## Background
Our robotics laboratory studies arms that bend along their whole length, for rinsing places that a jointed arm can't reach into. We need a test rig for this: a cable-driven continuum robot arm that hangs from its own stand and aims a water spray. Our own workshop will build it, and students will run and repair it.

## Goals
- Put the nozzle at least 280 mm to one side of the arm's mount, still spraying within 20° of straight down.
- Aim the spray up to 60° off straight down, toward any side, with 50 g at the nozzle for water and the jet's push.
- Swing the spray through 50° in a second.
- Spray about 1 litre of water a minute at 6 bar in a cone of about 70°. The spray can be narrowed, and shut off, by hand at the nozzle.
- Leave 250 mm free under the nozzle while the arm hangs straight at work.
- Let students watch the drive working.

## Constraints
- Five a year. Cost matters a great deal: this is a cheap rig.
- Standing ready, with its hoses and leads, it fits a space 1.5 m wide, 1.0 m deep and 1.5 m high.
- At most 12 kg, so that one person can move it.
- Power comes from a 6 V, 20 A bench supply through an XT60 plug. The peak draw is 95 W.
- Commands come from a computer by USB.
- Water comes from a pump with its own pressure switch, at up to 6 bar, through a G1/4 connection.
- It works indoors over a wet floor. The arm carries nothing that water can harm.
- A latching emergency stop cuts all motion and the spray, even if the computer hangs.

## Design

## Spraying down from off to one side
The first goal settles the arm's form. An arm with one steered length, 561 mm from mount to nozzle and turned 20° at its end, reaches only about 117 mm sideways. It would have to be about 1.5 m long to reach 280 mm. So I use two steered segments: the upper one swings out and the lower one bends back, in an S.

With 139° out and 124° back, the nozzle lies 327 mm to the side and points 15° off straight down. Each segment has three sections between discs. The sections are 64 to 76 mm long.

Three ropes steer a segment in every direction. Four would be simpler to control, but would need two more winches in all. The upper ropes run at 36 mm radius. The lower ropes pass between them at 30 mm, so the lower discs can be 70 mm across against 88 mm.

## What the ropes hold up
The arm weighs about 0.36 kg dry: springs 145 g, discs (printed about two-thirds solid) and epoxy 132 g, lance and nozzle 85 g. The jet pushes back with about 0.5 N (0.017 kg/s × 35 m/s × cos 35°), which takes up the whole 50 g allowance. Hose and water add some 60 g spread along the arm, or just under 0.1 N m at its root.

- **Upper segment.** At 65° with the lower one straight, 4.0 N acts at a mean 0.19 m, or 0.8 N m. Curling springs and hose adds up to an estimated 0.5 N m at full bend.
- **Lower segment.** Held level, 2.3 N at 0.21 m makes 0.5 N m, and curling adds about 0.2 N m.

## A backbone round a hose
The hose takes the middle, so a central flexible rod loses its place. A single long spring round the hose also fails. At 330 mm free length on a 40 mm coil it buckles after about 60 mm of compression, even with its ends held square, and the upper segment needs about 105 mm.

Six short springs between discs do the job. Each is at most 2.75 times as long as its coil is wide, and with its ends held square a spring buckles only from about 5.2 times. They are stainless steel, because plain steel would rust under the spray. The upper ones have 2.5 mm wire, a 40 mm mean coil and 5 free turns, at 1.07 N/mm. Pressed from 110 mm to about 75 mm, they push with some 37 N. Stainless wire is about a tenth softer than plain spring wire, and with 6 turns they would push with only 31 N. The lower ones have 1.8 mm wire, a 33 mm coil and 6.5 free turns, and push with about 9 N. That push keeps the ropes taut. Each spring end sits in a ring seat 1.2 mm deep, under an epoxy bead.

## Six winches out of the water
Six 60 g servos on the arm would nearly double its moving mass and put them in the spray. They stay in a box above, each with a 20 mm drum.

Bought multi-turn winch servos give 0.7 N m rated, 2 N m stalled and 300°/s. At the rope's 10.4 mm winding radius, 0.7 N m pulls 67 N. I take a friction of 0.2 in the eyes, so 0.77 of the pull reaches the upper sections in the S and 0.44 the lower. For the upper bend that makes 67 N × 36 mm × 0.77, or 1.9 N m.

| Axis | Needed, N m | Rated, N m |
|---|---|---|
| Upper bend | 1.4 | 1.9 |
| Upper sway | 1.4 | 1.6 |
| Lower bend | 0.7 | 0.9 |
| Lower sway | 0.7 | 0.8 |

The table takes the weight's moment at each segment's root. The ropes balance its mean along the segment, which is lower, so the worst pull at a winch is an estimated 48 N, or 0.5 N m. It acts about 21 mm out from the servo's case, so the output's two ball bearings have to take about 1 N m of tilt, and about 4 N m if the servo stalls. I have no rating for them, so the servo's maker must confirm both figures before release.

The lower ropes set the stroke. They move 276 mm for both segments' bends, and about 70 mm more to wind the springs in. Six turns give 392 mm.

## Keeping a slack rope on its drum
A 0.8 mm rope that goes slack will climb off its drum. One printed guide carries six collars, each 0.5 mm clear of its spool's cheeks, so the rope can't pass between them. The collars are open on top for threading, and a test must show that no loop climbs out there.

Each rope turns 16° into its hole, so a polished ceramic eyelet takes the rubbing there. In the printed discs the ropes' nylon coating has to protect the holes, and a running test must show how long it lasts. The lower ropes' spools are 5 mm longer, which brings their drums over the inner circle of eyelets.

## Water to a moving tip
One length of soft 12 × 8 mm hose, rated 8 bar, runs from a normally closed valve to the lance. It slides through 13.5 mm bores and is held only at its ends. An arch above the box gives and takes hose as the arm changes length.

The nozzle swirls the water through two 1.2 mm holes and out of a 1.2 mm orifice. At 6 bar that is 35 m/s × 1.13 mm² × 0.4, or 0.95 litre a minute. Screwing the cap in half a turn seats the orifice on a needle.

## The stand and the clear box
A single column would take less profile, but needs a heavy foot under an arm that leans out. Four posts of 20 mm aluminium profile stand square and stay light. With 1000 mm posts, the straight arm's tip is 327 mm above the floor.

The box has a 5 mm acrylic plate and 4 mm clear walls, so the winches are in view. It hangs in a 282 mm opening, and shims fill the 2 mm gap on each side.

## Made by the handful
Five a year rules out moulds.

- Profile is sawn. Acrylic and the service panel are laser-cut, and the stainless brackets are cut and bent.
- Discs are PLA, printed flat, with rope holes drilled to size afterwards.
- Housings, spools and guide are PETG, which stands more heat than PLA beside working servos.
- Brass nozzle parts and the stainless barb are turned from bar.

## Wires and the stop
The controller sits on a shelf above the frame. Each servo has its own resettable fuse. A MOSFET behind the main fuse blocks a reversed supply, which would otherwise reach the servos. It has to carry 95 W / 6 V, or 16 A, so I take one for 30 A. The stop button is wired in series with the 6 V drive rail, so it cuts servos and valve without any software. The logic stays alive. Supply and USB plugs are tied on top of the side rails, off the wet floor.

## Building and repairing it
Winch units and backbone are built on the bench. The lance's hose joint is tested for leaks before the last spring goes over it. The backbone is stacked tip up, so that epoxy is poured from above. Box and arm then go up into the frame as one.

The ropes are then threaded from above and crimped with the springs relaxed, the upper three first. A broken rope is replaced with its winch in place.

## Check against the brief
- **280 mm aside, within 20°:** 327 mm and 15° by geometry, but to be tested, because weight shifts the bend from one section to another.
- **60° toward any side with 50 g:** to be tested. The segments can share it at 30° each.
- **50° in a second:** to be tested. At 0.5 N m the servo should still turn 225°/s, which gives 225 × 10.4 / 36, or 65°/s, on the slowest axis.
- **1 litre a minute, 70° cone:** flow calculated, both to be tested. Narrowing and shutting by hand are to be tested too.
- **250 mm below:** met at work, 327 mm. With the power cut, the springs could lengthen the arm by up to about 175 mm if the gears let go, so the space must be cleared after a stop.
- **Drive in view:** met through the walls and the open top, though the collars hide all but the top of each drum.
- **Space:** met, about 1.28 × 0.83 m, and under 1.35 m high with the hose arch at its fullest.
- **12 kg:** met by estimate, about 10.5 kg: profile 6.5 kg, drive box 2.2 kg, arm 0.4 kg and the rest about 1.4 kg.
- **95 W:** met in round figures. Six stalled servos take 90 W and the valve 5 W; the logic adds less than half a watt.
- **XT60, USB and G1/4:** met.
- **6 bar:** missed by the valve, whose 6 bar rating leaves no margin for the surge when it shuts (step 2 below). The hose is rated 8 bar. The joints are to be tested.
- **Nothing on the arm that water harms:** met by its materials. The springs and the base flange's screws are stainless steel, as plain steel would have to be dried. The sleeves on the ropes' ends are tinned copper, as aluminium corrodes against the stainless rope when wet. There are no electrics on the arm.
- **Stop:** met for drive and spray by its wiring. Missed for all motion, because the arm can still sink afterwards (step 1 below).
- **Cost:** not costed. Bought parts, material and workshop hours have to be priced before release.

I accept these weak spots, except where a step is named:
- With the lower segment straight, the upper one may go only to 65°. Further out, the weight rolls the arm out of its plane.
- Toward a gap between two ropes, a segment needs about twice the thrust. There the lower one, lifting its payload, closes its coils at an estimated 75° to 100°.
- There is no brake and no sensor on the arm, so it sinks without power (step 1) and its true shape isn't measured.
- Rope friction and hose stiffness are assumed, and should be measured first.

The model that follows has neither of these changes yet, and both hold up its release:

1. Give each winch a brake that springs shut when the drive rail dies and holds more than 0.5 N m at the drum. Its price, weight, room and current have to be worked out, as the 95 W leaves nothing over and the 12 kg only about 1.5 kg for all six.
2. Choose a valve rated for 6 bar plus the surge when it shuts, which has to be measured. A narrower seat may cost some flow.

design.py (build123d, millimetres) builds the pieces and their assembly, and ends with product, the parts list, where each made piece names the folder of its shop programs. Its other words: bodies: what moves as one, the first standing still; joins: how the copies of a body hold; joints: a tree, each at 0 in the pose drawn; stops: copies that meet at the end of a range; couples: gears, screws, belts and cables; springs: their two ends; cables: drawn only; order: each copy with the way it comes from, and how far; show: about six seconds of the product at work; yearly: how many are made in a year; spec: the ratings, loads, sizes and flows of such a product; drives: what moves each axis; tools: tool points with their payload. Part 1 of 2:

FILE: design.py
"""Hanging cable-driven continuum spray arm: six coil springs and six discs round a hose, steered by six tendons."""
import math

from build123d import *


# Frame of 20 x 20 profile with 6 mm slots (series 20, slot 6)
PROFILE, PROFILE_CORNER, PROFILE_BORE = 20, 1.5, 4.2
SLOT_W, SLOT_LIP, SLOT_INNER_W, SLOT_SHOULDER, SLOT_FLOOR_W, SLOT_DEPTH = 6.2, 1.8, 11, 3.4, 5.6, 6.1
POST_H, LONG_RAIL, SIDE_RAIL = 1000, 1180, 660
CROSS_RAIL = SIDE_RAIL + 2 * PROFILE
FRAME_H = POST_H + PROFILE  # the cross rails lie on top of the long rails
END_TAP, END_TAP_DEPTH, KEY_HOLE = 5, 14, 5  # blind joints: a button screw in each rail end, a key hole opposite
POST_X, BACK_Y, TOP_Z = (LONG_RAIL + PROFILE) / 2, 380, FRAME_H - PROFILE / 2
FRONT_Y = BACK_Y - SIDE_RAIL - PROFILE
MIDDLE_Y = (FRONT_Y + BACK_Y) / 2
GUSSET_L, GUSSET_WALL, GUSSET_HOLE = 28, 4.5, 19

# Drive box
PLATE, PLATE_T, WALL_T, WALL_H = 270, 5, 4, 127
BOX = PLATE + 2 * WALL_T
PLATE_Z = FRAME_H - WALL_H
DECK_Z = PLATE_Z + PLATE_T
HANGER_GAP, SHIM_D = 2, 10  # room for the scatter of sheet and saw; shims fill it at the screws
OPENING = BOX + 2 * HANGER_GAP
CROSS_X = (OPENING + PROFILE) / 2
HANGER_X = 90  # two screws hang each wall on its rail
BRACKET_AT = (-38, 58)
BRACKET_W, BRACKET_LEG, BRACKET_T, BRACKET_BEND, BRACKET_CORNER = 27, 28, 2, 2, 3
BRACKET_HOLES = ((0, 11), (-8, 22), (8, 22))  # along the bend, and from the outer corner
CLEAR_M2_5, CLEAR_M3, CLEAR_M4, CLEAR_M5 = 2.9, 3.4, 4.5, 5.5
PLATE_BORE, PANEL_CORNER = 15, 4

# Winch units: x runs outward from the hose, z up from the plate
WINCHES = 6
HOUSING_IN, HOUSING_OUT, HOUSING_W, HALF_H = 61, 92, 24, 27
LIP_OUT, LIP_W, LIP_T, FOOT_T = 101, 40, 2.5, 5
LIP_HOLES = [(x, s * y) for x, y in ((69, 16), (85, 16), (96.5, 6)) for s in (-1, 1)]
FOOT_HOLES = [(x, s * y) for x, y in ((68, 16), (83, 16), (95, 13)) for s in (-1, 1)]
INSERT_D, INSERT_L = 3.5, 4
SERVO_L, SERVO_W, SERVO_H, SERVO_TAB_H, SERVO_TAB_L, SERVO_TAB_T = 40.3, 20, 36.6, 26.6, 53.6, 2.5  # standard-size servo case
SERVO_PLAY, TAB_PILOT, TAB_PILOT_DEPTH = 0.25, 2.3, 9
TAB_HOLES = [(y, HALF_H + z) for y in (-5, 5) for z in (-24, 24)]  # 48 x 10 servo pattern
SHAFT_Z = HALF_H + 10
SERVO_BASE_X = HOUSING_IN + SERVO_TAB_H
SERVO_TOP_X = SERVO_BASE_X - SERVO_H
POCKET_OUT, DUCT_IN, DUCT_SKIN, WINDOW_W, WINDOW_H = 90.2, 79, 1.4, 10, 9  # the lead runs down behind the servo; the window passes its 7.8 x 2.8 plug
LEAD_X = SERVO_BASE_X - 4.5
SPLINE_D, SPLINE_ROOT, SPLINE_TEETH, SPLINE_TOP, SPLINE_L = 5.9, 5.4, 25, 5.8, 3.5  # 25T servo spline
HORN_D, HORN_WEB, HORN_PCD = 20, 2, 14
HORN_FACE = SPLINE_TOP + HORN_WEB
DRUM_D, SPOOL_D, SPOOL_L, SPOOL_PILOT, LONG_HUB = 20, 24, 12, 5.8, 5
DRUM_FROM, DRUM_TO, HUBS = 2.4, 9.4, (0, LONG_HUB) * 3
ROPE_HOLE, ROPE_HOLE_Y, ROPE_HOLE_Z, POCKET_D, POCKET_FLOOR = 1.5, 6.5, 4.4, 3.6, -3.5  # the rope's end sleeve sinks into the drum
GUIDE_D, GUIDE_T, GUIDE_BORE, GUIDE_FLARE = 92, 6, 14, 2  # tendon guide on top of the plate
GUARD_GAP, GUARD_WALL, GUARD_L, GUARD_SETBACK, GUARD_MOUTH = 0.5, 2.5, 12.5, 1, 18  # a guard stands closer to the cheeks than the rope is thick
GUARD_TOP, FUNNEL_W, FUNNEL_THROAT = SHAFT_Z + 11, 6.4, 4.4
EYELET_D, EYELET_L, EYELET_FLANGE_D, EYELET_FLANGE_T, EYELET_MOUTH, EYELET_PLAY = 4, 4.6, 6, 1.2, 1.5, 0.2

# Arm
DISC_T, FLANGE_D, UPPER_DISC_D, LOWER_DISC_D, DISC_EDGE = 5, 90, 88, 70, 0.4
HOSE_D, HOSE_ID, HOSE_BORE, HOSE_MOUTH = 12, 8, 13.5, 1  # the hose slides in the bores and is fast only to the lance
TENDON_D, TENDON_HOLE, TENDON_MOUTH, PLATE_TENDON_HOLE = 0.8, 1.6, 0.5, EYELET_D + EYELET_PLAY
WINDING_R = (DRUM_D + TENDON_D) / 2
UPPER_TENDON_R, LOWER_TENDON_R = 36, 30
TENDONS = [((UPPER_TENDON_R, LOWER_TENDON_R)[k % 2], k * 360 / WINCHES) for k in range(WINCHES)]  # radius, angle
FLANGE_SCREWS = [(35, 90 + 120 * k) for k in range(3)]
UPPER_COIL, LOWER_COIL = (40, 2.5, 5), (33, 1.8, 6.5)  # mean diameter, wire, free turns
FREE_L = (110,) * 3 + (90,) * 3
DEAD_TURNS, RAMP_TURNS, SEAT_DEPTH, SEAT_PLAY, POTTED = 0.75, 0.25, 1.2, 0.2, 3.5  # spring seats
BEAD_H, BEAD_OUT, BEAD_IN = 2.4, 3.6, 1
SECTION_L = (73, 76, 68, 64, 64, 66)
SECTION_BEND = (36, 43, 60, -71, -37, -16)
COIL_START = (0, 30, 60, 165, 90, 240)
COILS = (UPPER_COIL,) * 3 + (LOWER_COIL,) * 3
UPPER_LIMIT, LEVEL_LIMIT, LOWER_LIMIT, SWAY_LIMIT = 140, 65, 124, 45  # bend of a whole segment, sway of one section
FERRULE_D, FERRULE_L = 3, 8

# Lance and nozzle: z points along the spray, from the tip disc's lower face
LANCE_D, LANCE_WALL, LANCE_L, SOCKET_D, SOCKET_L = 8, 1, 97, 8.1, 6
BARB_COLLAR_D, BARB_COLLAR_L, BARB_HUB_D, BARB_HUB_L, BARB_STEM_D, BARB_STEM_L = 13, 3, 10, 11, 8, 20  # for 12 x 8 hose
BARB_RIDGE_D, BARB_TIP_D, BARB_RIDGE_L, BARB_BORE = 9, 7.4, 5, 5
LANCE_Z = BARB_COLLAR_L - SOCKET_L
NOZZLE_Z = LANCE_Z + LANCE_L - SOCKET_L
CLAMP_AT, CLAMP_W, HOSE_END_L, NIPPLE_HEX = 10, 8, 21, 5
COLLAR_D, COLLAR_L, NOZZLE_THREAD_FROM = 12.5, 6, 7.6
NOZZLE_THREAD, NOZZLE_PITCH, NOZZLE_THREAD_END = 14, 1, 13  # inside of the nozzle
LAND_D, LAND_END, GROOVE_D, GROOVE_AT, GROOVE_W = 10.9, 23.5, 8.6, 19.8, 2.1
O_RING_BORE, O_RING_CORD = 8.5, 1.5
NOSE_D, NOSE_END, NEEDLE_D, NEEDLE_END = 7, 26.5, 0.6, 29.7
NOZZLE_BORE, NOZZLE_BORE_END, SWIRL_D, SWIRL_AT, SWIRL_OFFSET = 4, 26, 1.2, 25.2, 1.3
CAP_FROM, CAP_GRIP_END, CAP_END, CAP_D, CAP_CONE_D, CAP_TIP_D, CAP_CONE_R = 6, 17, 32, 20.5, 18, 12.5, 60
CAP_MOUTH_D, CAP_MOUTH_END, CAP_THREAD_END, CAP_RELIEF_D, CAP_RELIEF_END, CAP_BORE, CAP_BORE_END, ORIFICE = 16, 7.5, 15, 14.2, 17, 11, 27, 1.2
BAND_AT, BAND_W, BAND_D, PLAIN_L = 12.5, 1.5, 19.3, 2.5
FLUTES, FLUTE_D, FLUTE_R = 28, 2.5, 11
DRILL_POINT = math.tan(math.radians(31))
NEEDLE_TRAVEL = CAP_BORE_END + (CAP_BORE - ORIFICE) / 2 * DRILL_POINT - (NEEDLE_END - (ORIFICE - NEEDLE_D) / 2)

# Shelf, controller and service panel
SHELF_L, SHELF_W, SHELF_TURN, SHELF_CORNER = 300, 230, 36, (205, 335)
SHELF_SCREWS = ((CROSS_X, 325), (CROSS_X, 370), (-CROSS_X, 330))
BOARD_L, BOARD_W, BOARD_T, BOARD_CORNER, BOARD_HOLE, BOARD_AT, SPACER_H = 100, 70, 1.6, 3, 2.7, (-106, 41), 5
BOARD_HOLES = [(x, y) for x in (-45, 45) for y in (-30, 30)]
PIN_PITCH, PIN_D, PIN_HOLE, SOCKET_BASE, PLUG_H = 2.54, 0.64, 1.19, 3.2, 12.7  # KK 254 three-way header
SOCKETS = [(-36 + 9 * k, -22) for k in range(WINCHES)]
TERMINAL_Y, TERMINAL_PITCH = 29, 5.08
TERMINALS = {"supply": (33, 1), "stop": (33, -1), "valve": (20, -1)}  # x, and the edge that it faces
USB_Y = 14
PANEL_L, PANEL_W, PANEL_T, PANEL_Y = OPENING + 2 * PROFILE + 10, 80, 4, -230  # carries the valve, and takes a blow on the stop button
PANEL_SCREWS = [(x, y) for x in (-CROSS_X, CROSS_X) for y in (-25, 25)]
STOP_X, STOP_BOX, STOP_BOX_H, STOP_TRAVEL = 80, 68, 54, 4  # a stop button in its own sealed box
STOP_SCREWS, GLAND_Z, GLAND_L = ((-24, -24), (24, 24)), 18, 20
VALVE_X, VALVE_L, VALVE_W, VALVE_SCREWS, G_QUARTER = -110, 44, 24, (-7, 7), 13.16  # G1/4 ports; the outlet points away from box and controller
WIRE_D, COUPLING_L = 1.2, 28
LEAD_D, STOP_WIRE_D, VALVE_WIRE_D = 5, 2.8, 1.6
HOLDER_W, HOLDER_T, TIE_W, TIE_T = 19, 3.5, 3.6, 1.1  # cable-tie mounts take the pull off the terminals
LEAD_HOLDER_AT, WIRE_HOLDER_Y = ((-35, 140), (-225, 57)), (-40, 200)  # on the shelf; on the right cross rail
PLUG_TIES, PLUG_LEAD = ((POST_X, 330), (-POST_X, -120)), 25  # supply and USB leads end on top of the side rails, off the wet floor

UP = (Align.CENTER, Align.CENTER, Align.MIN)
DOWN = (Align.CENTER, Align.CENTER, Align.MAX)
OUTWARD = (Align.MIN, Align.CENTER)


def polar(radius, angle):
    return radius * math.cos(math.radians(angle)), radius * math.sin(math.radians(angle))


def turned(outline):
    """A half section (radius, z), ready to be revolved about Z."""
    with BuildSketch(Plane.XZ) as half:
        with BuildLine():
            Polyline(*outline, close=True)
        make_face()
    return half.sketch


# ---------------------------------------------------------------- frame
SLOT_FLANK = [(width / 2, PROFILE / 2 - depth) for width, depth in
              ((SLOT_W, 0), (SLOT_W, SLOT_LIP), (SLOT_INNER_W, SLOT_LIP), (SLOT_INNER_W, SLOT_SHOULDER), (SLOT_FLOOR_W, SLOT_DEPTH))]


def profile_section():
    with BuildSketch() as section:
        RectangleRounded(PROFILE, PROFILE, PROFILE_CORNER)
        with PolarLocations(0, 4):
            Polygon(*SLOT_FLANK[::-1], *[(-x, y) for x, y in SLOT_FLANK], align=None, mode=Mode.SUBTRACT)
        Circle(PROFILE_BORE / 2, mode=Mode.SUBTRACT)
    return section.sketch


def rail(length, tapped=False, key_holes=()):
    """A length of profile along Z, about its middle. key_holes: (axis, z)."""
    with BuildPart() as part:
        extrude(profile_section(), length / 2, both=True)
        if tapped:
            with Locations(Pos(0, 0, length / 2), Pos(0, 0, -length / 2) * Rot(180, 0, 0)):
                Hole(END_TAP / 2, END_TAP_DEPTH)
        for axis, z in key_holes:
            with Locations((0, 0, z)):
                Cylinder(KEY_HOLE / 2, PROFILE, rotation=(0, 90, 0) if axis == "X" else (90, 0, 0), mode=Mode.SUBTRACT)
    return part.part


POST_KEY_HOLES = [(axis, s * (POST_H - PROFILE) / 2) for axis in "XY" for s in (-1, 1)]
CROSS_KEY_HOLES = [("X", s * CROSS_X - MIDDLE_Y) for s in (-1, 1)]


def make_post():
    return rail(POST_H, key_holes=POST_KEY_HOLES)


def make_long_rail():
    return rail(LONG_RAIL, tapped=True)


def make_side_rail():
    return rail(SIDE_RAIL, tapped=True)


def make_cross_rail():
    return rail(CROSS_RAIL, key_holes=CROSS_KEY_HOLES)


def make_box_rail():
    return rail(OPENING, tapped=True)


def make_gusset():
    """Die-cast corner bracket; its long leg lies along X, its short leg along Y."""
    with BuildPart() as part:
        with BuildSketch():
            Polygon((0, 0), (GUSSET_L, 0), (GUSSET_L, GUSSET_WALL), (GUSSET_WALL, PROFILE), (0, PROFILE), align=None)
        extrude(amount=PROFILE / 2, both=True)
        with Locations((GUSSET_WALL, GUSSET_WALL)):
            Box(GUSSET_L, PROFILE, PROFILE - 5, align=(Align.MIN, Align.MIN, Align.CENTER), mode=Mode.SUBTRACT)
        with Locations(Pos(GUSSET_HOLE, 0, 0) * Rot(90, 0, 0), Pos(0, PROFILE / 2, 0) * Rot(0, 90, 0)):
            Hole(CLEAR_M5 / 2, GUSSET_WALL)
    return part.part


def make_slot_nut():
    """M5 hammer nut; z = 0 is the profile's face, and its head lies across the slot, along X."""
    with BuildPart() as part:
        revolve(turned([(2.5, -0.6), (2.95, -0.6), (2.95, -SLOT_LIP), (5.2, -SLOT_LIP), (5.2, -3.2), (3.4, -5), (2.5, -5)]), Axis.Z)
        Box(12, 6, 12, mode=Mode.INTERSECT)
    return part.part


# ---------------------------------------------------------------- sheets
EDGE_HOLES = [(at + x, y - PLATE / 2) for at in BRACKET_AT for x, y in BRACKET_HOLES]
WALL_HOLES = [(at + x, PLATE_T + y) for at in BRACKET_AT for x, y in BRACKET_HOLES]
HANGER_HOLES = [(x, WALL_H - PROFILE / 2) for x in (-HANGER_X, HANGER_X)]


def make_base_plate():
    with BuildPart() as part:
        with BuildSketch():
            Rectangle(PLATE, PLATE)
            Circle(PLATE_BORE / 2, mode=Mode.SUBTRACT)
            with Locations(*[polar(*t) for t in TENDONS]):
                Circle(PLATE_TENDON_HOLE / 2, mode=Mode.SUBTRACT)
            with Locations(*[polar(*s) for s in FLANGE_SCREWS]):
                Circle(CLEAR_M2_5 / 2, mode=Mode.SUBTRACT)
            with PolarLocations(0, WINCHES), Locations(*FOOT_HOLES):
                Circle(CLEAR_M2_5 / 2, mode=Mode.SUBTRACT)
            with PolarLocations(0, 4), Locations(*EDGE_HOLES):
                Circle(CLEAR_M4 / 2, mode=Mode.SUBTRACT)
        extrude(amount=PLATE_T)
    return part.part


def make_wall():
    """Each wall laps the end of the one after it; y is up from the plate's underside."""
    with BuildPart() as part:
        with BuildSketch():
            with Locations((WALL_T / 2, WALL_H / 2)):
                Rectangle(PLATE + WALL_T, WALL_H)
            with Locations(*WALL_HOLES):
                Circle(CLEAR_M4 / 2, mode=Mode.SUBTRACT)
            with Locations(*HANGER_HOLES):
                Circle(CLEAR_M5 / 2, mode=Mode.SUBTRACT)
        extrude(amount=WALL_T)
    return part.part


def make_bracket():
    """The outer corner runs along X; one leg lies along Y, the other stands along Z."""
    with BuildPart() as part:
        with BuildSketch(Plane.YZ) as side:
            Polygon((0, 0), (BRACKET_LEG, 0), (BRACKET_LEG, BRACKET_T), (BRACKET_T, BRACKET_T), (BRACKET_T, BRACKET_LEG), (0, BRACKET_LEG), align=None)
            fillet(side.vertices().sort_by_distance((BRACKET_T, BRACKET_T, 0))[0], BRACKET_BEND)
            fillet(side.vertices().sort_by_distance((0, 0, 0))[0], BRACKET_BEND + BRACKET_T)
        extrude(amount=BRACKET_W / 2, both=True)
        fillet(part.edges().filter_by(Axis.Z).group_by(Axis.Y)[-1] + part.edges().filter_by(Axis.Y).group_by(Axis.Z)[-1], BRACKET_CORNER)
        with Locations(*[(x, y, 0) for x, y in BRACKET_HOLES], *[Pos(x, 0, z) * Rot(90, 0, 0) for x, z in BRACKET_HOLES]):
            Hole(CLEAR_M4 / 2, BRACKET_T)
    return part.part


SHELF = Pos(*SHELF_CORNER, FRAME_H) * Rot(0, 0, SHELF_TURN)
SHELF_HOLES = [tuple((SHELF.inverse() * Pos(x, y, FRAME_H)).position)[:2] for x, y in SHELF_SCREWS]
SHELF_TAPS = [(BOARD_AT[0] + x, BOARD_AT[1] + y) for x, y in BOARD_HOLES]


def make_shelf():
    with BuildPart() as part:
        with BuildSketch():
            Rectangle(SHELF_L, SHELF_W, align=(Align.MAX, Align.MIN))
            with Locations(*SHELF_HOLES):
                Circle(CLEAR_M5 / 2, mode=Mode.SUBTRACT)
            with Locations(*SHELF_TAPS):  # M2.5 for the controller
                Circle(2.5 / 2, mode=Mode.SUBTRACT)
        extrude(amount=PLATE_T)
    return part.part


VALVE_HOLES, STOP_HOLES = [(VALVE_X, y) for y in VALVE_SCREWS], [(STOP_X + x, y) for x, y in STOP_SCREWS]


def make_service_panel():
    with BuildPart() as part:
        with BuildSketch():
            RectangleRounded(PANEL_L, PANEL_W, PANEL_CORNER)
            with Locations(*PANEL_SCREWS):
                Circle(CLEAR_M5 / 2, mode=Mode.SUBTRACT)
            with Locations(*VALVE_HOLES, *STOP_HOLES):
                Circle(CLEAR_M4 / 2, mode=Mode.SUBTRACT)
        extrude(amount=PANEL_T)
    return part.part


def make_controller_board():
    with BuildPart() as part:
        with BuildSketch():
            RectangleRounded(BOARD_L, BOARD_W, BOARD_CORNER)
            with Locations(*BOARD_HOLES):
                Circle(BOARD_HOLE / 2, mode=Mode.SUBTRACT)
            with Locations(*SOCKETS), GridLocations(PIN_PITCH, 1, 3, 1):
                Circle(PIN_HOLE / 2, mode=Mode.SUBTRACT)
        extrude(amount=BOARD_T)
    return part.part


# ---------------------------------------------------------------- winch units
def housing_half():
    """What both halves share: a sleeve for half of the servo with a lip at the split, which is on top."""
    with BuildPart() as part:
        with BuildSketch(), Locations((HOUSING_IN, 0)):
            Rectangle(HOUSING_OUT - HOUSING_IN, HOUSING_W, align=OUTWARD)
        extrude(amount=HALF_H)
        with BuildSketch(Plane.XY.offset(HALF_H)):
            with Locations((HOUSING_IN, 0)):
                Rectangle(LIP_OUT - HOUSING_IN, LIP_W, align=OUTWARD)
            with Locations(*LIP_HOLES):
                Circle(CLEAR_M2_5 / 2, mode=Mode.SUBTRACT)
        extrude(amount=-LIP_T)
        with BuildSketch(Plane.XY.offset(HALF_H)), Locations((HOUSING_IN, 0)):
            Rectangle(POCKET_OUT - HOUSING_IN, SERVO_W + 2 * SERVO_PLAY, align=OUTWARD)
        extrude(amount=-SERVO_L / 2 - SERVO_PLAY, mode=Mode.SUBTRACT)
        mouth = part.edges().filter_by(Axis.X).group_by(Axis.Z)[-1].filter_by_position(Axis.Y, -HOUSING_W / 2, HOUSING_W / 2)
        chamfer(mouth, 0.5)
        with BuildSketch(Plane.YZ.offset(HOUSING_IN)), Locations(*[(y, z) for y, z in TAB_HOLES if z < HALF_H]):
            Circle(TAB_PILOT / 2)
        extrude(amount=TAB_PILOT_DEPTH, mode=Mode.SUBTRACT)
    return part.part


def make_housing_base():
    with BuildPart() as part:
        add(housing_half())
        with BuildSketch():  # foot
            with Locations((HOUSING_IN, 0)):
                Rectangle(LIP_OUT - HOUSING_IN, LIP_W, align=OUTWARD)
            with Locations((HOUSING_IN, 0)):
                Rectangle(HOUSING_OUT - HOUSING_IN, HOUSING_W, align=OUTWARD, mode=Mode.SUBTRACT)
            with Locations(*FOOT_HOLES):
                Circle(INSERT_D / 2, mode=Mode.SUBTRACT)
        extrude(amount=FOOT_T)
        with BuildSketch(Plane.XY.offset(FOOT_T)), Locations((SERVO_BASE_X, 0)):  # window for the lead
            Rectangle(HOUSING_OUT - SERVO_BASE_X, WINDOW_W, align=OUTWARD)
        extrude(amount=WINDOW_H, mode=Mode.SUBTRACT)
    return part.part


def make_housing_cap():
    """Drawn roof down, as it is printed."""
    with BuildPart() as part:
        add(housing_half())
        with BuildSketch(Plane.XY.offset(DUCT_SKIN)), Locations((DUCT_IN, 0)):
            Rectangle(POCKET_OUT - DUCT_IN, SERVO_W + 2 * SERVO_PLAY, align=OUTWARD)
        extrude(amount=HALF_H / 2, mode=Mode.SUBTRACT)
    return part.part


def make_servo_case():
    """z = 0 is the top of the case; the shaft stands on Z, and the case's length runs along X."""
    middle = HALF_H - SHAFT_Z
    with BuildPart() as part:
        with Locations((middle, 0, 0)):
            Box(SERVO_L, SERVO_W, SERVO_H, align=DOWN)
        fillet(part.edges().filter_by(Axis.Z), 1)
        with BuildSketch(Plane.XY.offset(SERVO_TAB_H - SERVO_H)):
            with Locations((middle, 0)):
                RectangleRounded(SERVO_TAB_L, SERVO_W - 1.5, 1)
            with Locations(*[(z - SHAFT_Z, y) for y, z in TAB_HOLES]):
                Circle(2, mode=Mode.SUBTRACT)
        extrude(amount=SERVO_TAB_T)
        Cylinder(6.5, 1.8, align=UP)
        with Locations((0, 0, 1.8)):
            Cylinder(3.05, 8, align=DOWN, mode=Mode.SUBTRACT)
    return part.part


def spline_sketch():
    with BuildSketch() as sketch:
        Polygon(*[polar((SPLINE_D, SPLINE_ROOT)[k % 2] / 2, k * 180 / SPLINE_TEETH) for k in range(2 * SPLINE_TEETH)], align=None)
    return sketch.sketch


def make_servo_output():
    with BuildPart() as part:
        with Locations((0, 0, SPLINE_TOP - SPLINE_L)):
            Cylinder(3, 8.4, align=DOWN)
        with BuildSketch(Plane.XY.offset(SPLINE_TOP)):
            add(spline_sketch())
        extrude(amount=-SPLINE_L)
        with Locations((0, 0, SPLINE_TOP)):
            Hole(3 / 2, 6)
    return part.part


def make_horn():
    """Aluminium disc horn with four M3 holes; z as on the servo."""
    with BuildPart() as part:
        with Locations((0, 0, HORN_FACE)):
            Cylinder(HORN_D / 2, 3, align=DOWN)
            Cylinder(4.5, HORN_WEB + SPLINE_L - 0.2, align=DOWN)
            Hole(3.2 / 2)
            with PolarLocations(HORN_PCD / 2, 4):
                Hole(3 / 2)
        with BuildSketch(Plane.XY.offset(SPLINE_TOP)):
            add(spline_sketch())
        extrude(amount=-SPLINE_L, mode=Mode.SUBTRACT)
    return part.part


def spool(hub):
    """z = 0 lies on the horn, and the drum lies over its tendon's eye. The rope is threaded from +X across the drum, until its end sleeve sits in the pocket."""
    drum, cheek = DRUM_D / 2, SPOOL_D / 2
    with BuildPart() as part:
        revolve(turned([(SPOOL_PILOT / 2 + 0.4, 0), (cheek, 0), (cheek, hub + DRUM_FROM), (drum, hub + DRUM_FROM), (drum, hub + DRUM_TO),
                        (cheek, hub + DRUM_TO + cheek - drum), (cheek, hub + SPOOL_L), (SPOOL_PILOT / 2, hub + SPOOL_L), (SPOOL_PILOT / 2, 0.4)]), Axis.Z)
        with PolarLocations(HORN_PCD / 2, 2):
            Hole(CLEAR_M3 / 2)
        with BuildSketch(Plane.YZ.offset(POCKET_FLOOR)), Locations((ROPE_HOLE_Y, hub + ROPE_HOLE_Z)):
            Circle(POCKET_D / 2)
        extrude(amount=SPOOL_D, mode=Mode.SUBTRACT)
        with BuildSketch(Plane.YZ.offset(POCKET_FLOOR)), Locations((ROPE_HOLE_Y, hub + ROPE_HOLE_Z)):
            Circle(ROPE_HOLE / 2)
        extrude(amount=-cheek, mode=Mode.SUBTRACT)
    return part.part


def make_spool():
    return spool(0)


def make_long_spool():
    return spool(LONG_HUB)


def guard(tendon_radius, hub):
    """A collar round one spool, on a pedestal. It is open at the top for threading, and a funnel leads the rope down to its eyelet."""
    bore, face = SPOOL_D / 2 + GUARD_GAP, SERVO_TOP_X - HORN_FACE - hub - GUARD_SETBACK
    with BuildPart() as part:
        with BuildSketch(Plane.YZ.offset(face)):
            with Locations((0, GUIDE_T)):
                Rectangle(2 * (bore + GUARD_WALL), SHAFT_Z - GUIDE_T, align=(Align.CENTER, Align.MIN))
            with Locations((0, SHAFT_Z)):
                Circle(bore + GUARD_WALL)
                Circle(bore, mode=Mode.SUBTRACT)
                Rectangle(GUARD_MOUTH, SPOOL_D, align=(Align.CENTER, Align.MIN), mode=Mode.SUBTRACT)
            with Locations((0, GUARD_TOP)):
                Rectangle(2 * SPOOL_D, SPOOL_D, align=(Align.CENTER, Align.MIN), mode=Mode.SUBTRACT)
        extrude(amount=-GUARD_L)
        chamfer(part.faces().sort_by(Axis.X)[-1].edges().filter_by(lambda e: e.geom_type == GeomType.CIRCLE and e.radius < bore + 1), 0.6)
        with BuildSketch(Plane.YZ.offset(tendon_radius)):
            Polygon((-FUNNEL_W / 2, GUIDE_T), (FUNNEL_W / 2, GUIDE_T), (bore - 0.5, SHAFT_Z - 4), (bore - 0.5, SHAFT_Z), (-FUNNEL_W / 2, SHAFT_Z), align=None)
        extrude(amount=FUNNEL_W / 2, both=True, mode=Mode.SUBTRACT)
    return part.part


def make_tendon_guide():
    """Six guards keep the ropes on their spools. The foot sits over the eyelets' flanges, which place it; its bore steadies the hose."""
    guards = [Rot(0, 0, angle) * guard(radius, hub) for (radius, angle), hub in zip(TENDONS, HUBS)]
    seat, throat = EYELET_FLANGE_D / 2 + EYELET_PLAY, FUNNEL_THROAT / 2
    with BuildPart() as eye:
        revolve(turned([(0, 0), (seat, 0), (seat, EYELET_FLANGE_T), (throat, EYELET_FLANGE_T + seat - throat), (throat, GUIDE_T / 2),
                        (FUNNEL_W / 2 - 0.2, GUIDE_T), (0, GUIDE_T)]), Axis.Z)
    with BuildPart() as part:
        Cylinder(GUIDE_D / 2, GUIDE_T, align=UP)
        with Locations((0, 0, GUIDE_T)):
            CounterSinkHole(GUIDE_BORE / 2, GUIDE_BORE / 2 + GUIDE_FLARE, counter_sink_angle=60)
        with Locations(*[polar(*s) for s in FLANGE_SCREWS]):
            Hole(INSERT_D / 2)
        with Locations(*[polar(*t) for t in TENDONS]):
            add(eye.part, mode=Mode.SUBTRACT)
        add(guards)
    return part.part


def make_eyelet():
    """Polished ceramic eyelet with rounded mouths; z = 0 is the underside of its flange."""
    bore, body, flange = TENDON_HOLE / 2, EYELET_D / 2, EYELET_FLANGE_D / 2
    with BuildPart() as part:
        revolve(turned([(bore, -EYELET_L), (body - 0.3, -EYELET_L), (body, 0.3 - EYELET_L), (body, 0), (flange, 0), (flange, EYELET_FLANGE_T), (bore, EYELET_FLANGE_T)]), Axis.Z)
        mouths = part.edges().filter_by(GeomType.CIRCLE).group_by(SortBy.RADIUS)[0].sort_by(Axis.Z)
        fillet(mouths[-1], EYELET_MOUTH)
        fillet(part.edges().filter_by(GeomType.CIRCLE).group_by(SortBy.RADIUS)[0].sort_by(Axis.Z)[0], TENDON_MOUTH)
    return part.part


# ---------------------------------------------------------------- arm
def disc(diameter, bore, tendons, above, below, screws=(), anchored=(), mouth=HOSE_MOUTH):
    """A disc with ring seats for its springs; z = 0 is the face toward the tip. Where a tendon is anchored, that face stays flat for the ferrule."""
    with BuildPart() as part:
        Cylinder(diameter / 2, DISC_T, align=UP)
        chamfer(part.edges().filter_by(GeomType.CIRCLE), DISC_EDGE)
        Hole(bore / 2)
        chamfer(part.edges().filter_by(GeomType.CIRCLE).group_by(SortBy.RADIUS)[0], mouth)
        for coil, z in ((above, DISC_T - SEAT_DEPTH), (below, 0)):
            if coil:
                with BuildSketch(Plane.XY.offset(z)):
                    Circle((coil[0] + coil[1]) / 2 + SEAT_PLAY)
                    Circle((coil[0] - coil[1]) / 2 - SEAT_PLAY, mode=Mode.SUBTRACT)
                extrude(amount=SEAT_DEPTH, mode=Mode.SUBTRACT)
        with Locations(*[Pos(*polar(*t), DISC_T) for t in tendons], *[Pos(*polar(*t)) * Rot(180, 0, 0) for t in tendons if t not in anchored]):
            CounterSinkHole(TENDON_HOLE / 2, TENDON_HOLE / 2 + TENDON_MOUTH, counter_sink_angle=90)
        for screw in screws:
            with Locations(polar(*screw)):
                Hole(CLEAR_M2_5 / 2)
    return part.part


def make_base_flange():
    return disc(FLANGE_D, HOSE_BORE, TENDONS, None, UPPER_COIL, FLANGE_SCREWS)


def make_upper_disc():
    return disc(UPPER_DISC_D, HOSE_BORE, TENDONS, UPPER_COIL, UPPER_COIL)


def make_anchor_disc():
    return disc(UPPER_DISC_D, HOSE_BORE, TENDONS, UPPER_COIL, LOWER_COIL, anchored=TENDONS[0::2])


def make_lower_disc():
    return disc(LOWER_DISC_D, HOSE_BORE, TENDONS[1::2], LOWER_COIL, LOWER_COIL)


def make_tip_disc():
    return disc(LOWER_DISC_D, BARB_HUB_D + 0.3, TENDONS[1::2], LOWER_COIL, None, anchored=TENDONS[1::2], mouth=DISC_EDGE)


def backbone(i, s):
    """The place s along section i, from the face above it: straight where the ends are potted, an arc between."""
    free, bend = SECTION_L[i] - 2 * POTTED, SECTION_BEND[i]
    arc = min(max(s - POTTED, 0), free)
    radius = free / math.radians(bend)
    return Pos(radius, 0, -POTTED) * Rot(0, -bend * arc / free, 0) * Pos(-radius, 0, POTTED + arc - s)


def make_spring(i):
    mean, wire, turns = COILS[i]
    first = wire / 2 - SEAT_DEPTH

    def ramp(t):
        return t * t / 2 / RAMP_TURNS if t < RAMP_TURNS else t - RAMP_TURNS / 2

    def height(turn):
        t, whole = min(max(turn - DEAD_TURNS, 0), turns), turns - RAMP_TURNS
        return first + (SECTION_L[i] - 2 * first) * (ramp(t) if t < turns / 2 else whole - ramp(turns - t)) / whole

    marks = [k / 16 for k in range(round(16 * (turns + 2 * DEAD_TURNS)) + 1)]
    with BuildPart() as part:
        with BuildLine() as path:
            Spline(*[(backbone(i, height(t)) * Pos(*polar(mean / 2, COIL_START[i] - 360 * t))).position for t in marks])
        with BuildSketch(Plane(path.line @ 0, z_dir=path.line % 0)):
            Circle(wire / 2)
        sweep(is_frenet=True)
    return part.part


def epoxy_bead(coil):
    """Filled epoxy over a spring's end turn; it is open where the wire climbs out."""
    mean, wire, _ = coil
    inner, outer = (mean - wire) / 2, (mean + wire) / 2
    with BuildPart() as part:
        with BuildSketch(Plane.XZ):
            with BuildLine():
                crown = ThreePointArc((inner - BEAD_IN, 0), ((inner - BEAD_IN + outer + BEAD_OUT) / 2, BEAD_H), (outer + BEAD_OUT, 0))
                Line(crown @ 1, crown @ 0)
            make_face()
            with Locations((mean / 2, wire / 2 - SEAT_DEPTH)):
                Circle(wire / 2 + 0.1, mode=Mode.SUBTRACT)
        revolve(axis=Axis.Z)
        with BuildSketch(Plane.XZ.rotated((0, 0, 360 * DEAD_TURNS - 15))), Locations((mean / 2, 0)):
            Rectangle(wire + 2 * SEAT_PLAY, 4 * BEAD_H)
        revolve(axis=Axis.Z, revolution_arc=150, mode=Mode.SUBTRACT)
    return part.part


def make_upper_epoxy():
    return epoxy_bead(UPPER_COIL)


def make_lower_epoxy():
    return epoxy_bead(LOWER_COIL)


def make_lance_epoxy():
    collar, tube = BARB_COLLAR_D / 2, LANCE_D / 2
    with BuildPart() as part:
        revolve(turned([(collar, 0), (9.5, 0), (7.4, 3), (6, 9), (tube + 0.4, 20), (tube, 20), (tube, BARB_COLLAR_L), (collar, BARB_COLLAR_L)]), Axis.Z)
    return part.part


def make_ferrule():
    """Crimped stop sleeve on a tendon's end."""
    with BuildPart() as part:
        Cylinder(FERRULE_D / 2 + 0.1, FERRULE_L, align=UP)
        fillet(part.edges().sort_by(Axis.Z)[-1], 0.8)
        Hole(TENDON_D / 2 + 0.05)
    return part.part


def make_hose_end():
    """The stretch of the hose that is pushed over a barb."""
    with BuildPart() as part:
        Cylinder(HOSE_D / 2, HOSE_END_L, align=UP)
        Hole(HOSE_ID / 2)
    return part.part


def make_hose_clamp():
    """Worm-drive band with a wing key, for 12 mm hose. The key turns clear inside the last spring, so that the hose can be changed."""
    band = HOSE_D / 2 + 0.7
    with BuildPart() as part:
        Cylinder(band, CLAMP_W)
        with Locations((0, band + 1.6, 0)):
            Cylinder(2.8, 10, rotation=(0, 90, 0))
            with Locations((6, 0, 0)):
                Cylinder(1.5, 4, rotation=(0, 90, 0))
        with BuildSketch(Plane.XZ.offset(-band - 1.6)), Locations((8.4, 0)):
            RectangleRounded(4.8, CLAMP_W - 1, 2.2)
        extrude(amount=0.6, both=True)
        with PolarLocations(band, 14, 160, 220):
            Box(0.8, 0.8, 4.5, mode=Mode.SUBTRACT)
        Hole(HOSE_D / 2)
    return part.part


# ---------------------------------------------------------------- lance and nozzle
BARB_TIP = -BARB_HUB_L - BARB_STEM_L
BARB_OUTLINE = [(BARB_TIP_D / 2, BARB_TIP), (BARB_RIDGE_D / 2, BARB_TIP + BARB_RIDGE_L - 0.5), (BARB_RIDGE_D / 2, BARB_TIP + BARB_RIDGE_L),
                (BARB_STEM_D / 2, BARB_TIP + BARB_RIDGE_L + 1.5), (BARB_STEM_D / 2, -BARB_HUB_L), (BARB_HUB_D / 2 - 0.5, -BARB_HUB_L),
                (BARB_HUB_D / 2, 0.5 - BARB_HUB_L), (BARB_HUB_D / 2, 0), (BARB_COLLAR_D / 2, 0), (BARB_COLLAR_D / 2, BARB_COLLAR_L)]


def make_barb():
    with BuildPart() as part:
        revolve(turned([*BARB_OUTLINE, (SOCKET_D / 2 + 0.3, BARB_COLLAR_L), (SOCKET_D / 2, BARB_COLLAR_L - 0.3), (SOCKET_D / 2, LANCE_Z),
                        (BARB_BORE / 2, LANCE_Z), (BARB_BORE / 2, BARB_TIP)]), Axis.Z)
    return part.part


def make_lance():
    with BuildPart() as part:
        Cylinder(LANCE_D / 2, LANCE_L, align=UP)
        Hole(LANCE_D / 2 - LANCE_WALL)
    return part.part


def make_nozzle_body():
    """Two tangential holes set the liquid swirling round the needle: about 1 litre a minute in a 70 degree cone at 6 bar."""
    thread, land = NOZZLE_THREAD / 2, LAND_D / 2
    with BuildPart() as part:
        revolve(turned([(SOCKET_D / 2 + 0.3, 0), (COLLAR_D / 2 - 0.4, 0), (COLLAR_D / 2, 0.4), (COLLAR_D / 2, COLLAR_L), (thread, NOZZLE_THREAD_FROM),
                        (thread, NOZZLE_THREAD_END - 0.7), (thread - 0.7, NOZZLE_THREAD_END), (land, NOZZLE_THREAD_END), (land, GROOVE_AT),
                        (GROOVE_D / 2, GROOVE_AT), (GROOVE_D / 2, GROOVE_AT + GROOVE_W), (land, GROOVE_AT + GROOVE_W), (land, LAND_END - 0.4),
                        (land - 0.4, LAND_END), (NOSE_D / 2, LAND_END), (NOSE_D / 2, NOSE_END), (NEEDLE_D / 2, NEEDLE_END), (0, NEEDLE_END),
                        (0, NOZZLE_BORE_END + NOZZLE_BORE / 2 * DRILL_POINT), (NOZZLE_BORE / 2, NOZZLE_BORE_END), (NOZZLE_BORE / 2, SOCKET_L),
                        (SOCKET_D / 2, SOCKET_L), (SOCKET_D / 2, 0.3)]), Axis.Z)
        with PolarLocations(0, 2), Locations(Pos(0, SWIRL_OFFSET, SWIRL_AT) * Rot(0, 90, 0)):
            Cylinder(SWIRL_D / 2, NOSE_D, align=UP, mode=Mode.SUBTRACT)
    return part.part


def make_nozzle_cap():
    """Screwed in, its orifice seats on the needle and shuts; half a turn out it is fully open, and further out the cone narrows."""
    grip, bore = CAP_D / 2, CAP_BORE / 2
    with BuildPart() as part:
        with BuildSketch(Plane.XZ):
            with BuildLine():
                Polyline((CAP_TIP_D / 2, CAP_END), (ORIFICE / 2, CAP_END), (ORIFICE / 2, CAP_BORE_END + (bore - ORIFICE / 2) * DRILL_POINT),
                         (bore, CAP_BORE_END), (bore, CAP_RELIEF_END + 1), (bore + 0.5, CAP_RELIEF_END), (CAP_RELIEF_D / 2, CAP_RELIEF_END),
                         (CAP_RELIEF_D / 2, CAP_THREAD_END), (NOZZLE_THREAD / 2, CAP_THREAD_END), (NOZZLE_THREAD / 2, CAP_MOUTH_END),
                         (CAP_MOUTH_D / 2, CAP_MOUTH_END), (CAP_MOUTH_D / 2, CAP_FROM), (BAND_D / 2 - 0.5, CAP_FROM), (BAND_D / 2, CAP_FROM + 0.5),
                         (BAND_D / 2, CAP_FROM + PLAIN_L), (grip, CAP_FROM + PLAIN_L), (grip, BAND_AT), (BAND_D / 2, BAND_AT), (BAND_D / 2, BAND_AT + BAND_W),
                         (grip, BAND_AT + BAND_W), (grip, CAP_GRIP_END), (CAP_CONE_D / 2, CAP_GRIP_END))
                RadiusArc((CAP_CONE_D / 2, CAP_GRIP_END), (CAP_TIP_D / 2, CAP_END), -CAP_CONE_R)
            make_face()
        revolve(axis=Axis.Z)
        with PolarLocations(FLUTE_R, FLUTES):
            Hole(FLUTE_D / 2, CAP_END)
    return part.part


def make_o_ring():
    with BuildPart() as part:
        Torus((O_RING_BORE + O_RING_CORD) / 2, O_RING_CORD / 2)
    return part.part


# ---------------------------------------------------------------- bought valve, button and plugs
def make_valve():
    """Two-way solenoid valve; it stands on z = 0, and the liquid runs along +Y."""
    with BuildPart() as part:
        Box(VALVE_W, VALVE_L, VALVE_W, align=UP)
        with BuildSketch(Plane.XY.offset(VALVE_W)):
            RectangleRounded(22, 30, 4)
        extrude(amount=30)
        with BuildSketch(Plane.XY.offset(VALVE_W + 30)):
            RegularPolygon(6, 6)
        extrude(amount=4)
        with PolarLocations(0, 2), Locations(Pos(0, VALVE_L / 2, VALVE_W / 2) * Rot(-90, 0, 0)):
            Hole(G_QUARTER / 2, 12)
        with Locations(*[(x, 0, 0) for x in VALVE_SCREWS]):
            Hole(4 / 2, 7)
    return part.part


def make_hose_nipple():
    with BuildPart() as part:
        revolve(turned([(2.5, -9), (G_QUARTER / 2, -9), (G_QUARTER / 2, 0), (4, 0), (4, 20), (4.5, 20), (3.7, 25), (2.5, 25)]), Axis.Z)
        with BuildSketch():
            RegularPolygon(17 / 2, 6, major_radius=False)
            Circle(2.5, mode=Mode.SUBTRACT)
        extrude(amount=NIPPLE_HEX)
    return part.part


def make_stop_switch():
    """It stands on z = 0; the wires leave by the gland at +Y."""
    with BuildPart() as part:
        with BuildSketch():
            RectangleRounded(STOP_BOX, STOP_BOX, 6)
        extrude(amount=STOP_BOX_H)
        fillet(part.edges().group_by(Axis.Z)[-1], 3)
        with BuildSketch(Plane.XY.offset(STOP_BOX_H)):
            Circle(15)
            Circle(8.1, mode=Mode.SUBTRACT)
        extrude(amount=10)
        with Locations(Pos(0, STOP_BOX / 2, GLAND_Z) * Rot(-90, 0, 0)):
            Cylinder(9.5, GLAND_L, align=UP)
        with Locations(*STOP_SCREWS):
            Hole(4 / 2, 8)
    return part.part


def make_stop_mushroom():
    with BuildPart() as part:
        revolve(turned([(0, STOP_TRAVEL), (8, STOP_TRAVEL), (8, 11 + STOP_TRAVEL), (20, 11 + STOP_TRAVEL), (20, 27), (0, 27)]), Axis.Z)
        fillet(part.edges().filter_by(GeomType.CIRCLE).sort_by(Axis.Z)[-1], 7)
    return part.part


def make_servo_socket():
    with BuildPart() as part:
        Box(3 * PIN_PITCH, 5.8, SOCKET_BASE, align=UP)
        with Locations((0, -2.4, 0)):
            Box(2 * PIN_PITCH, 1, 11.7, align=UP)
        with Locations((0, 0, -3.2)), GridLocations(PIN_PITCH, 1, 3, 1):
            Cylinder(PIN_D / 2, 14, align=UP)
    return part.part


def make_servo_plug():
    """Its two ribs straddle the socket's wall, so that it goes on one way only."""
    with BuildPart() as part:
        with BuildSketch():
            with Locations((0, 0.5)):
                Rectangle(8.1, 4.7)
            with Locations((-3.4, -2.3), (3.4, -2.3)):
                Rectangle(1.3, 1)
        extrude(amount=PLUG_H)
        with GridLocations(PIN_PITCH, 1, 3, 1):
            Hole(PIN_D / 2, 8)
    return part.part


def make_lead_coupling():
    """A servo's keyed plug, mated with the socket of its extension lead."""
    with BuildPart() as part:
        Box(7.8, 2.8, COUPLING_L, align=UP)
        with Locations((0, 0, 9)):
            Box(10, 4.2, 15, align=UP)
        chamfer(part.edges().filter_by(Axis.Z).group_by(Axis.Y)[0], 0.8)
    return part.part


def holder(width, height):
    """A tie mount with its tie drawn tight round cables that run along Y."""
    with BuildPart() as part:
        with BuildSketch():
            RectangleRounded(HOLDER_W, HOLDER_W, 1.5)
        extrude(amount=HOLDER_T)
        with BuildSketch(Plane.XZ), Locations((0, HOLDER_T + height / 2)):
            RectangleRounded(width + 2 * TIE_T, height + 2 * TIE_T, 0.4 * height + TIE_T)
            RectangleRounded(width, height, 0.4 * height, mode=Mode.SUBTRACT)
        extrude(amount=TIE_W / 2, both=True)
    return part.part


def make_lead_holder():
    return holder(LEAD_D, LEAD_D)


def make_wire_holder():
    return holder(2 * (STOP_WIRE_D + VALVE_WIRE_D), STOP_WIRE_D)


def lead_plug(width, height, length):
    """A plug that lies on z = 0; its cable comes in at y = 0."""
    with BuildPart() as part:
        Box(width, length, height, align=(Align.CENTER, Align.MAX, Align.MIN))
        chamfer(part.edges().filter_by(Axis.Y).group_by(Axis.X)[0], height / 4)
        with Locations((0, -length, height / 2)):
            Box(width - 4, 9, height - 3.5, align=(Align.CENTER, Align.MAX, Align.CENTER))
    return part.part


# ---------------------------------------------------------------- standard parts
def screw(d, length, head_d, head_h, crown_d, rim_h, key=0, point=0.12):
    """A screw with a hexagon socket of size key, or a cross recess."""
    tip = d * point
    with BuildPart() as part:
        revolve(turned([(0, -length), (max(d / 2 - tip, 0.3), -length), (d / 2, tip - length), (d / 2, 0), (head_d / 2, 0), (head_d / 2, rim_h),
                        *([(head_d * 0.45, (2 * rim_h + head_h) / 3 + 0.1)] if rim_h < head_h / 2 else []), (crown_d / 2, head_h), (0, head_h)]), Axis.Z)
        with BuildSketch(Plane.XY.offset(head_h)):
            if key:
                RegularPolygon(key / 2, 6, major_radius=False)
            else:
                Rectangle(d, d / 4)
                Rectangle(d / 4, d)
        extrude(amount=-0.55 * head_h, mode=Mode.SUBTRACT)
    return part.part


def cap_screw(d, length):
    head_d, key = {2.5: (4.5, 2), 3: (5.5, 2.5), 4: (7, 3), 5: (8.5, 4)}[d]
    return screw(d, length, head_d, d, 0.9 * head_d, 0.9 * d, key)


def nut(d, flats, height):
    with BuildPart() as part:
        with BuildSketch():
            RegularPolygon(flats / 2, 6, major_radius=False)
            Circle(d / 2, mode=Mode.SUBTRACT)
        extrude(amount=height)
    return part.part


def ring(bore, outside, height, align=UP):
    with BuildPart() as part:
        Cylinder(outside / 2, height, align=align)
        Hole(bore / 2)
    return part.part


# ---------------------------------------------------------------- places
def facing(origin, z, x=None):
    return Plane(origin=origin, x_dir=x, z_dir=z).location

def point(place, *local):
    return (place * Pos(*local)).position


def way(place, *local):
    return point(place, *local) - place.position


FLIP = Rot(180, 0, 0)
SIDES = (-1, 1)
LEVELS = (PROFILE / 2, POST_H - PROFILE / 2)
POSTS = [Pos(s * POST_X, y, POST_H / 2) for y in (FRONT_Y, BACK_Y) for s in SIDES]
LONG_RAILS = [facing((0, y, z), (1, 0, 0), (0, 1, 0)) for z in LEVELS for y in (FRONT_Y, BACK_Y)]
SIDE_RAILS = [facing((s * POST_X, MIDDLE_Y, z), (0, 1, 0), (1, 0, 0)) for z in LEVELS for s in SIDES]
CROSS_RAILS = [facing((s * CROSS_X, MIDDLE_Y, TOP_Z), (0, 1, 0), (1, 0, 0)) for s in SIDES]
BOX_RAILS = [facing((0, s * CROSS_X, TOP_Z), (1, 0, 0), (0, 1, 0)) for s in SIDES]
RAIL_SCREWS = [place * end * Pos(0, 0, length / 2 + SLOT_LIP)
               for places, length in ((LONG_RAILS, LONG_RAIL), (SIDE_RAILS, SIDE_RAIL), (BOX_RAILS, OPENING)) for place in places for end in (Pos(), FLIP)]
GUSSETS = [facing((s * (CROSS_X + PROFILE / 2), y, POST_H), (0, -s, 0), (s, 0, 0)) for y in (FRONT_Y, BACK_Y) for s in SIDES]
BOX_SIDES = [Rot(0, 0, 90 * k) for k in range(4)]
WALLS = [side * facing((0, -PLATE / 2, PLATE_Z), (0, -1, 0), (1, 0, 0)) for side in BOX_SIDES]
BRACKETS = [side * Pos(at, -PLATE / 2, DECK_Z) for side in BOX_SIDES for at in BRACKET_AT]
FLOOR_BOLTS = [place * Pos(x, y, 0) for place in BRACKETS for x, y in BRACKET_HOLES]
WALL_BOLTS = [place * facing((x, 0, z), (0, 1, 0), (1, 0, 0)) for place in BRACKETS for x, z in BRACKET_HOLES]
PANEL = Pos(0, PANEL_Y, FRAME_H)
BOARD = SHELF * Pos(*BOARD_AT, PLATE_T + SPACER_H)
VALVE = PANEL * Pos(VALVE_X, 0, PANEL_T) * Rot(0, 0, 90)
NIPPLE = VALVE * facing((0, VALVE_L / 2, VALVE_W / 2), (0, 1, 0), (1, 0, 0))
STOP = PANEL * Pos(STOP_X, 0, PANEL_T)
# Slot nuts on the faces of the rails, and how far above each face its screw's head bears
GUSSET_SLOTS = [place * facing(*slot) for place in GUSSETS for slot in (((0, PROFILE / 2, 0), (1, 0, 0), (0, 1, 0)), ((GUSSET_HOLE, 0, 0), (0, 1, 0), (0, 0, 1)))]
HANGER_SLOTS = [side * facing((x, -OPENING / 2, TOP_Z), (0, 1, 0), (0, 0, 1)) for side in BOX_SIDES for x in (-HANGER_X, HANGER_X)]
SHELF_SLOTS, PANEL_SLOTS = [Pos(x, y, FRAME_H) for x, y in SHELF_SCREWS], [PANEL * Pos(x, y, 0) for x, y in PANEL_SCREWS]
SLOTS = GUSSET_SLOTS + SHELF_SLOTS + PANEL_SLOTS
SLOT_GRIPS = [GUSSET_WALL] * len(GUSSET_SLOTS) + [PLATE_T] * len(SHELF_SLOTS) + [PANEL_T + 1] * len(PANEL_SLOTS)

UNITS = [Rot(0, 0, angle) * Pos(0, 0, DECK_Z) for _, angle in TENDONS]
CAPS = [unit * Pos(0, 0, 2 * HALF_H) * FLIP for unit in UNITS]
SERVOS = [unit * facing((SERVO_TOP_X, 0, SHAFT_Z), (-1, 0, 0), (0, 0, 1)) for unit in UNITS]
SPOOLS = [servo * Pos(0, 0, HORN_FACE) for servo in SERVOS]
ROPE_STOPS = [place * facing((POCKET_FLOOR, ROPE_HOLE_Y, hub + ROPE_HOLE_Z), (1, 0, 0), (0, 1, 0)) for place, hub in zip(SPOOLS, HUBS)]

DISCS = [Pos(0, 0, PLATE_Z - DISC_T)]  # the flange, then the six discs, each by its face toward the tip
for section, length in enumerate(SECTION_L):
    DISCS.append(DISCS[-1] * backbone(section, length) * Pos(0, 0, -DISC_T))
BEADS = [place for i, (_, _, turns) in enumerate(COILS) for place in (
    DISCS[i] * Rot(0, 0, COIL_START[i]) * FLIP, DISCS[i + 1] * Pos(0, 0, DISC_T) * Rot(0, 0, COIL_START[i] - 360 * (turns + 2 * DEAD_TURNS)))]
ANCHORS = [3, 6] * 3  # the disc at which each tendon ends
FERRULES = [DISCS[end] * Pos(*polar(*tendon)) * FLIP for end, tendon in zip(ANCHORS, TENDONS)]
TOOL = DISCS[6] * FLIP
NOZZLE = TOOL * Pos(0, 0, NOZZLE_Z)
HOSE_ENDS = [DISCS[6] * Pos(0, 0, BARB_HUB_L), NIPPLE * Pos(0, 0, NIPPLE_HEX)]

# Where each servo lead runs from its housing, and where its coupling hangs; heights are above the plate
LEAD_WAYS = [([(107, 4, 22), (102, 12, 42)], (97, 15, 62), (0, 0, 1)),
             ([(57, 94, 24), (66, 84, 46)], (70, 70, 66), (0, -0.3, 1)),
             ([(-52, 98, 26), (-28, 100, 46)], (5, 84, 60), (1, -0.4, 0.6)),
             ([(-108, 6, 26), (-92, 28, 58), (-50, 42, 66)], (0, 40, 68), (1, 0, 0.5)),
             ([(-54, -92, 22), (-38, -97, 36), (-14, -88, 40), (4, -66, 53), (22, -44, 59)], (38, -30, 60), (0.8, 0.5, 0.4)),
             ([(62, -92, 11), (98, -58, 14), (120, -14, 34), (106, -38, 54), (78, -30, 52)], (68, -8, 62), (0.4, 0.5, 1))]
COUPLINGS = [facing((x, y, DECK_Z + z), along, Vector(0, 1, 0).cross(Vector(along))) for _, (x, y, z), along in LEAD_WAYS]
PLUGS = [BOARD * Pos(x, y, BOARD_T + SOCKET_BASE) for x, y in SOCKETS]
LEAD_HOLDERS = [SHELF * Pos(x, y, PLATE_T) * Rot(0, 0, turn) for (x, y), turn in zip(LEAD_HOLDER_AT, (-90, 90))]
WIRE_HOLDERS = [Pos(CROSS_X, y, FRAME_H) for y in WIRE_HOLDER_Y]
PLUG_HOLDERS = [Pos(x, y, POST_H) * Rot(0, 0, 180) for x, y in PLUG_TIES]
SUPPLY_PLUG, USB_PLUG = [Pos(x, y - PLUG_LEAD, POST_H) for x, y in PLUG_TIES]

if __name__ == "__main__":
    post, long_rail, side_rail, cross_rail, box_rail = make_post(), make_long_rail(), make_side_rail(), make_cross_rail(), make_box_rail()
    gusset, slot_nut, wall, bracket = make_gusset(), make_slot_nut(), make_wall(), make_bracket()
    base, cap, case, output, horn = make_housing_base(), make_housing_cap(), make_servo_case(), make_servo_output(), make_horn()
    short_spool, long_spool, hose_end, lead_holder, wire_holder = make_spool(), make_long_spool(), make_hose_end(), make_lead_holder(), make_wire_holder()
    upper_disc, lower_disc, upper_epoxy, lower_epoxy = make_upper_disc(), make_lower_disc(), make_upper_epoxy(), make_lower_epoxy()
    ferrule, clamp, socket, plug, coupling = make_ferrule(), make_hose_clamp(), make_servo_socket(), make_servo_plug(), make_lead_coupling()
    rail_screw, lip_screw, tab_screw = screw(5, 12, 9.5, 2.75, 3.8, 0.4, 3), screw(2.5, 8, 5, 2.1, 2.9, 0.9), screw(2.9, 9.5, 5.5, 2.4, 3.6, 1.1, point=0.8)
    m5x12, m5x10, m4x12, m4x10 = cap_screw(5, 12), cap_screw(5, 10), cap_screw(4, 12), cap_screw(4, 10)
    m3x20, m3x16, m3x6 = cap_screw(3, 20), cap_screw(3, 16), cap_screw(3, 6)
    board_screw, board_washer, eyelet = cap_screw(2.5, 12), ring(2.7, 6, 0.5), make_eyelet()
    foot_screw, flange_screw, m4_nut, small_nut = cap_screw(2.5, 10), cap_screw(2.5, 16), nut(4, 7, 3.2), nut(2.5, 5, 2)
    m5_washer, shim, spacer, insert = ring(5.3, 10, 1), ring(5.3, SHIM_D, HANGER_GAP), ring(2.7, 5, SPACER_H), ring(2.5, INSERT_D, INSERT_L, DOWN)
    assembly = Compound(children=[
        *[place * post for place in POSTS],  # Post
        *[place * long_rail for place in LONG_RAILS],  # Long rail
        *[place * side_rail for place in SIDE_RAILS],  # Side rail
        *[place * cross_rail for place in CROSS_RAILS],  # Cross rail
        *[place * box_rail for place in BOX_RAILS],  # Box rail
        *[place * rail_screw for place in RAIL_SCREWS],  # Rail screw
        *[place * gusset for place in GUSSETS],  # Gusset
        *[place * slot_nut for place in SLOTS + HANGER_SLOTS],  # Slot nut
        *[place * Pos(0, 0, grip) * m5x10 for place, grip in zip(SLOTS, SLOT_GRIPS)],  # Slot screw
        *[place * shim for place in HANGER_SLOTS],  # Hanger shim
        *[place * Pos(0, 0, HANGER_GAP + WALL_T) * m5_washer for place in HANGER_SLOTS],  # Wall washer
        *[place * Pos(0, 0, HANGER_GAP + WALL_T + 1) * m5x12 for place in HANGER_SLOTS],  # Hanger screw
        Pos(0, 0, PLATE_Z) * make_base_plate(),  # Base plate-1
        *[place * wall for place in WALLS],  # Wall
        *[place * bracket for place in BRACKETS],  # Bracket
        *[place * Pos(0, 0, -PLATE_T) * FLIP * m4x12 for place in FLOOR_BOLTS],  # Plate screw
        *[place * Pos(0, 0, -WALL_T) * FLIP * m4x10 for place in WALL_BOLTS],  # Wall screw
        *[place * Pos(0, 0, BRACKET_T) * m4_nut for place in FLOOR_BOLTS + WALL_BOLTS],  # Bracket nut
        *[place * base for place in UNITS[0::2]],  # Lime housing base
        *[place * base for place in UNITS[1::2]],  # Orange housing base
        *[place * cap for place in CAPS[0::2]],  # Lime housing cap
        *[place * cap for place in CAPS[1::2]],  # Orange housing cap
        *[unit * Pos(x, y, HALF_H + LIP_T) * lip_screw for unit in UNITS for x, y in LIP_HOLES],  # Lip screw
        *[unit * Pos(x, y, HALF_H - LIP_T) * FLIP * small_nut for unit in UNITS for x, y in LIP_HOLES],  # Lip nut
        *[unit * Pos(x, y, 0) * FLIP * insert for unit in UNITS for x, y in FOOT_HOLES],  # Insert
        *[unit * Pos(x, y, -PLATE_T) * FLIP * foot_screw for unit in UNITS for x, y in FOOT_HOLES],  # Foot screw
        *[place * case for place in SERVOS],  # Servo case
        *[place * output for place in SERVOS],  # Servo output
        *[unit * facing((HOUSING_IN - SERVO_TAB_T, y, z), (-1, 0, 0)) * tab_screw for unit in UNITS for y, z in TAB_HOLES],  # Tab screw
        *[place * horn for place in SERVOS],  # Horn
        *[place * m3x6 for place in SPOOLS],  # Horn screw
        *[place * short_spool for place in SPOOLS[0::2]],  # Spool
        *[place * long_spool for place in SPOOLS[1::2]],  # Long spool
        *[place * Pos(s * HORN_PCD / 2, 0, SPOOL_L) * m3x16 for place in SPOOLS[0::2] for s in SIDES],  # Spool screw
        *[place * Pos(s * HORN_PCD / 2, 0, LONG_HUB + SPOOL_L) * m3x20 for place in SPOOLS[1::2] for s in SIDES],  # Long spool screw
        *[place * ferrule for place in ROPE_STOPS],  # Rope stop
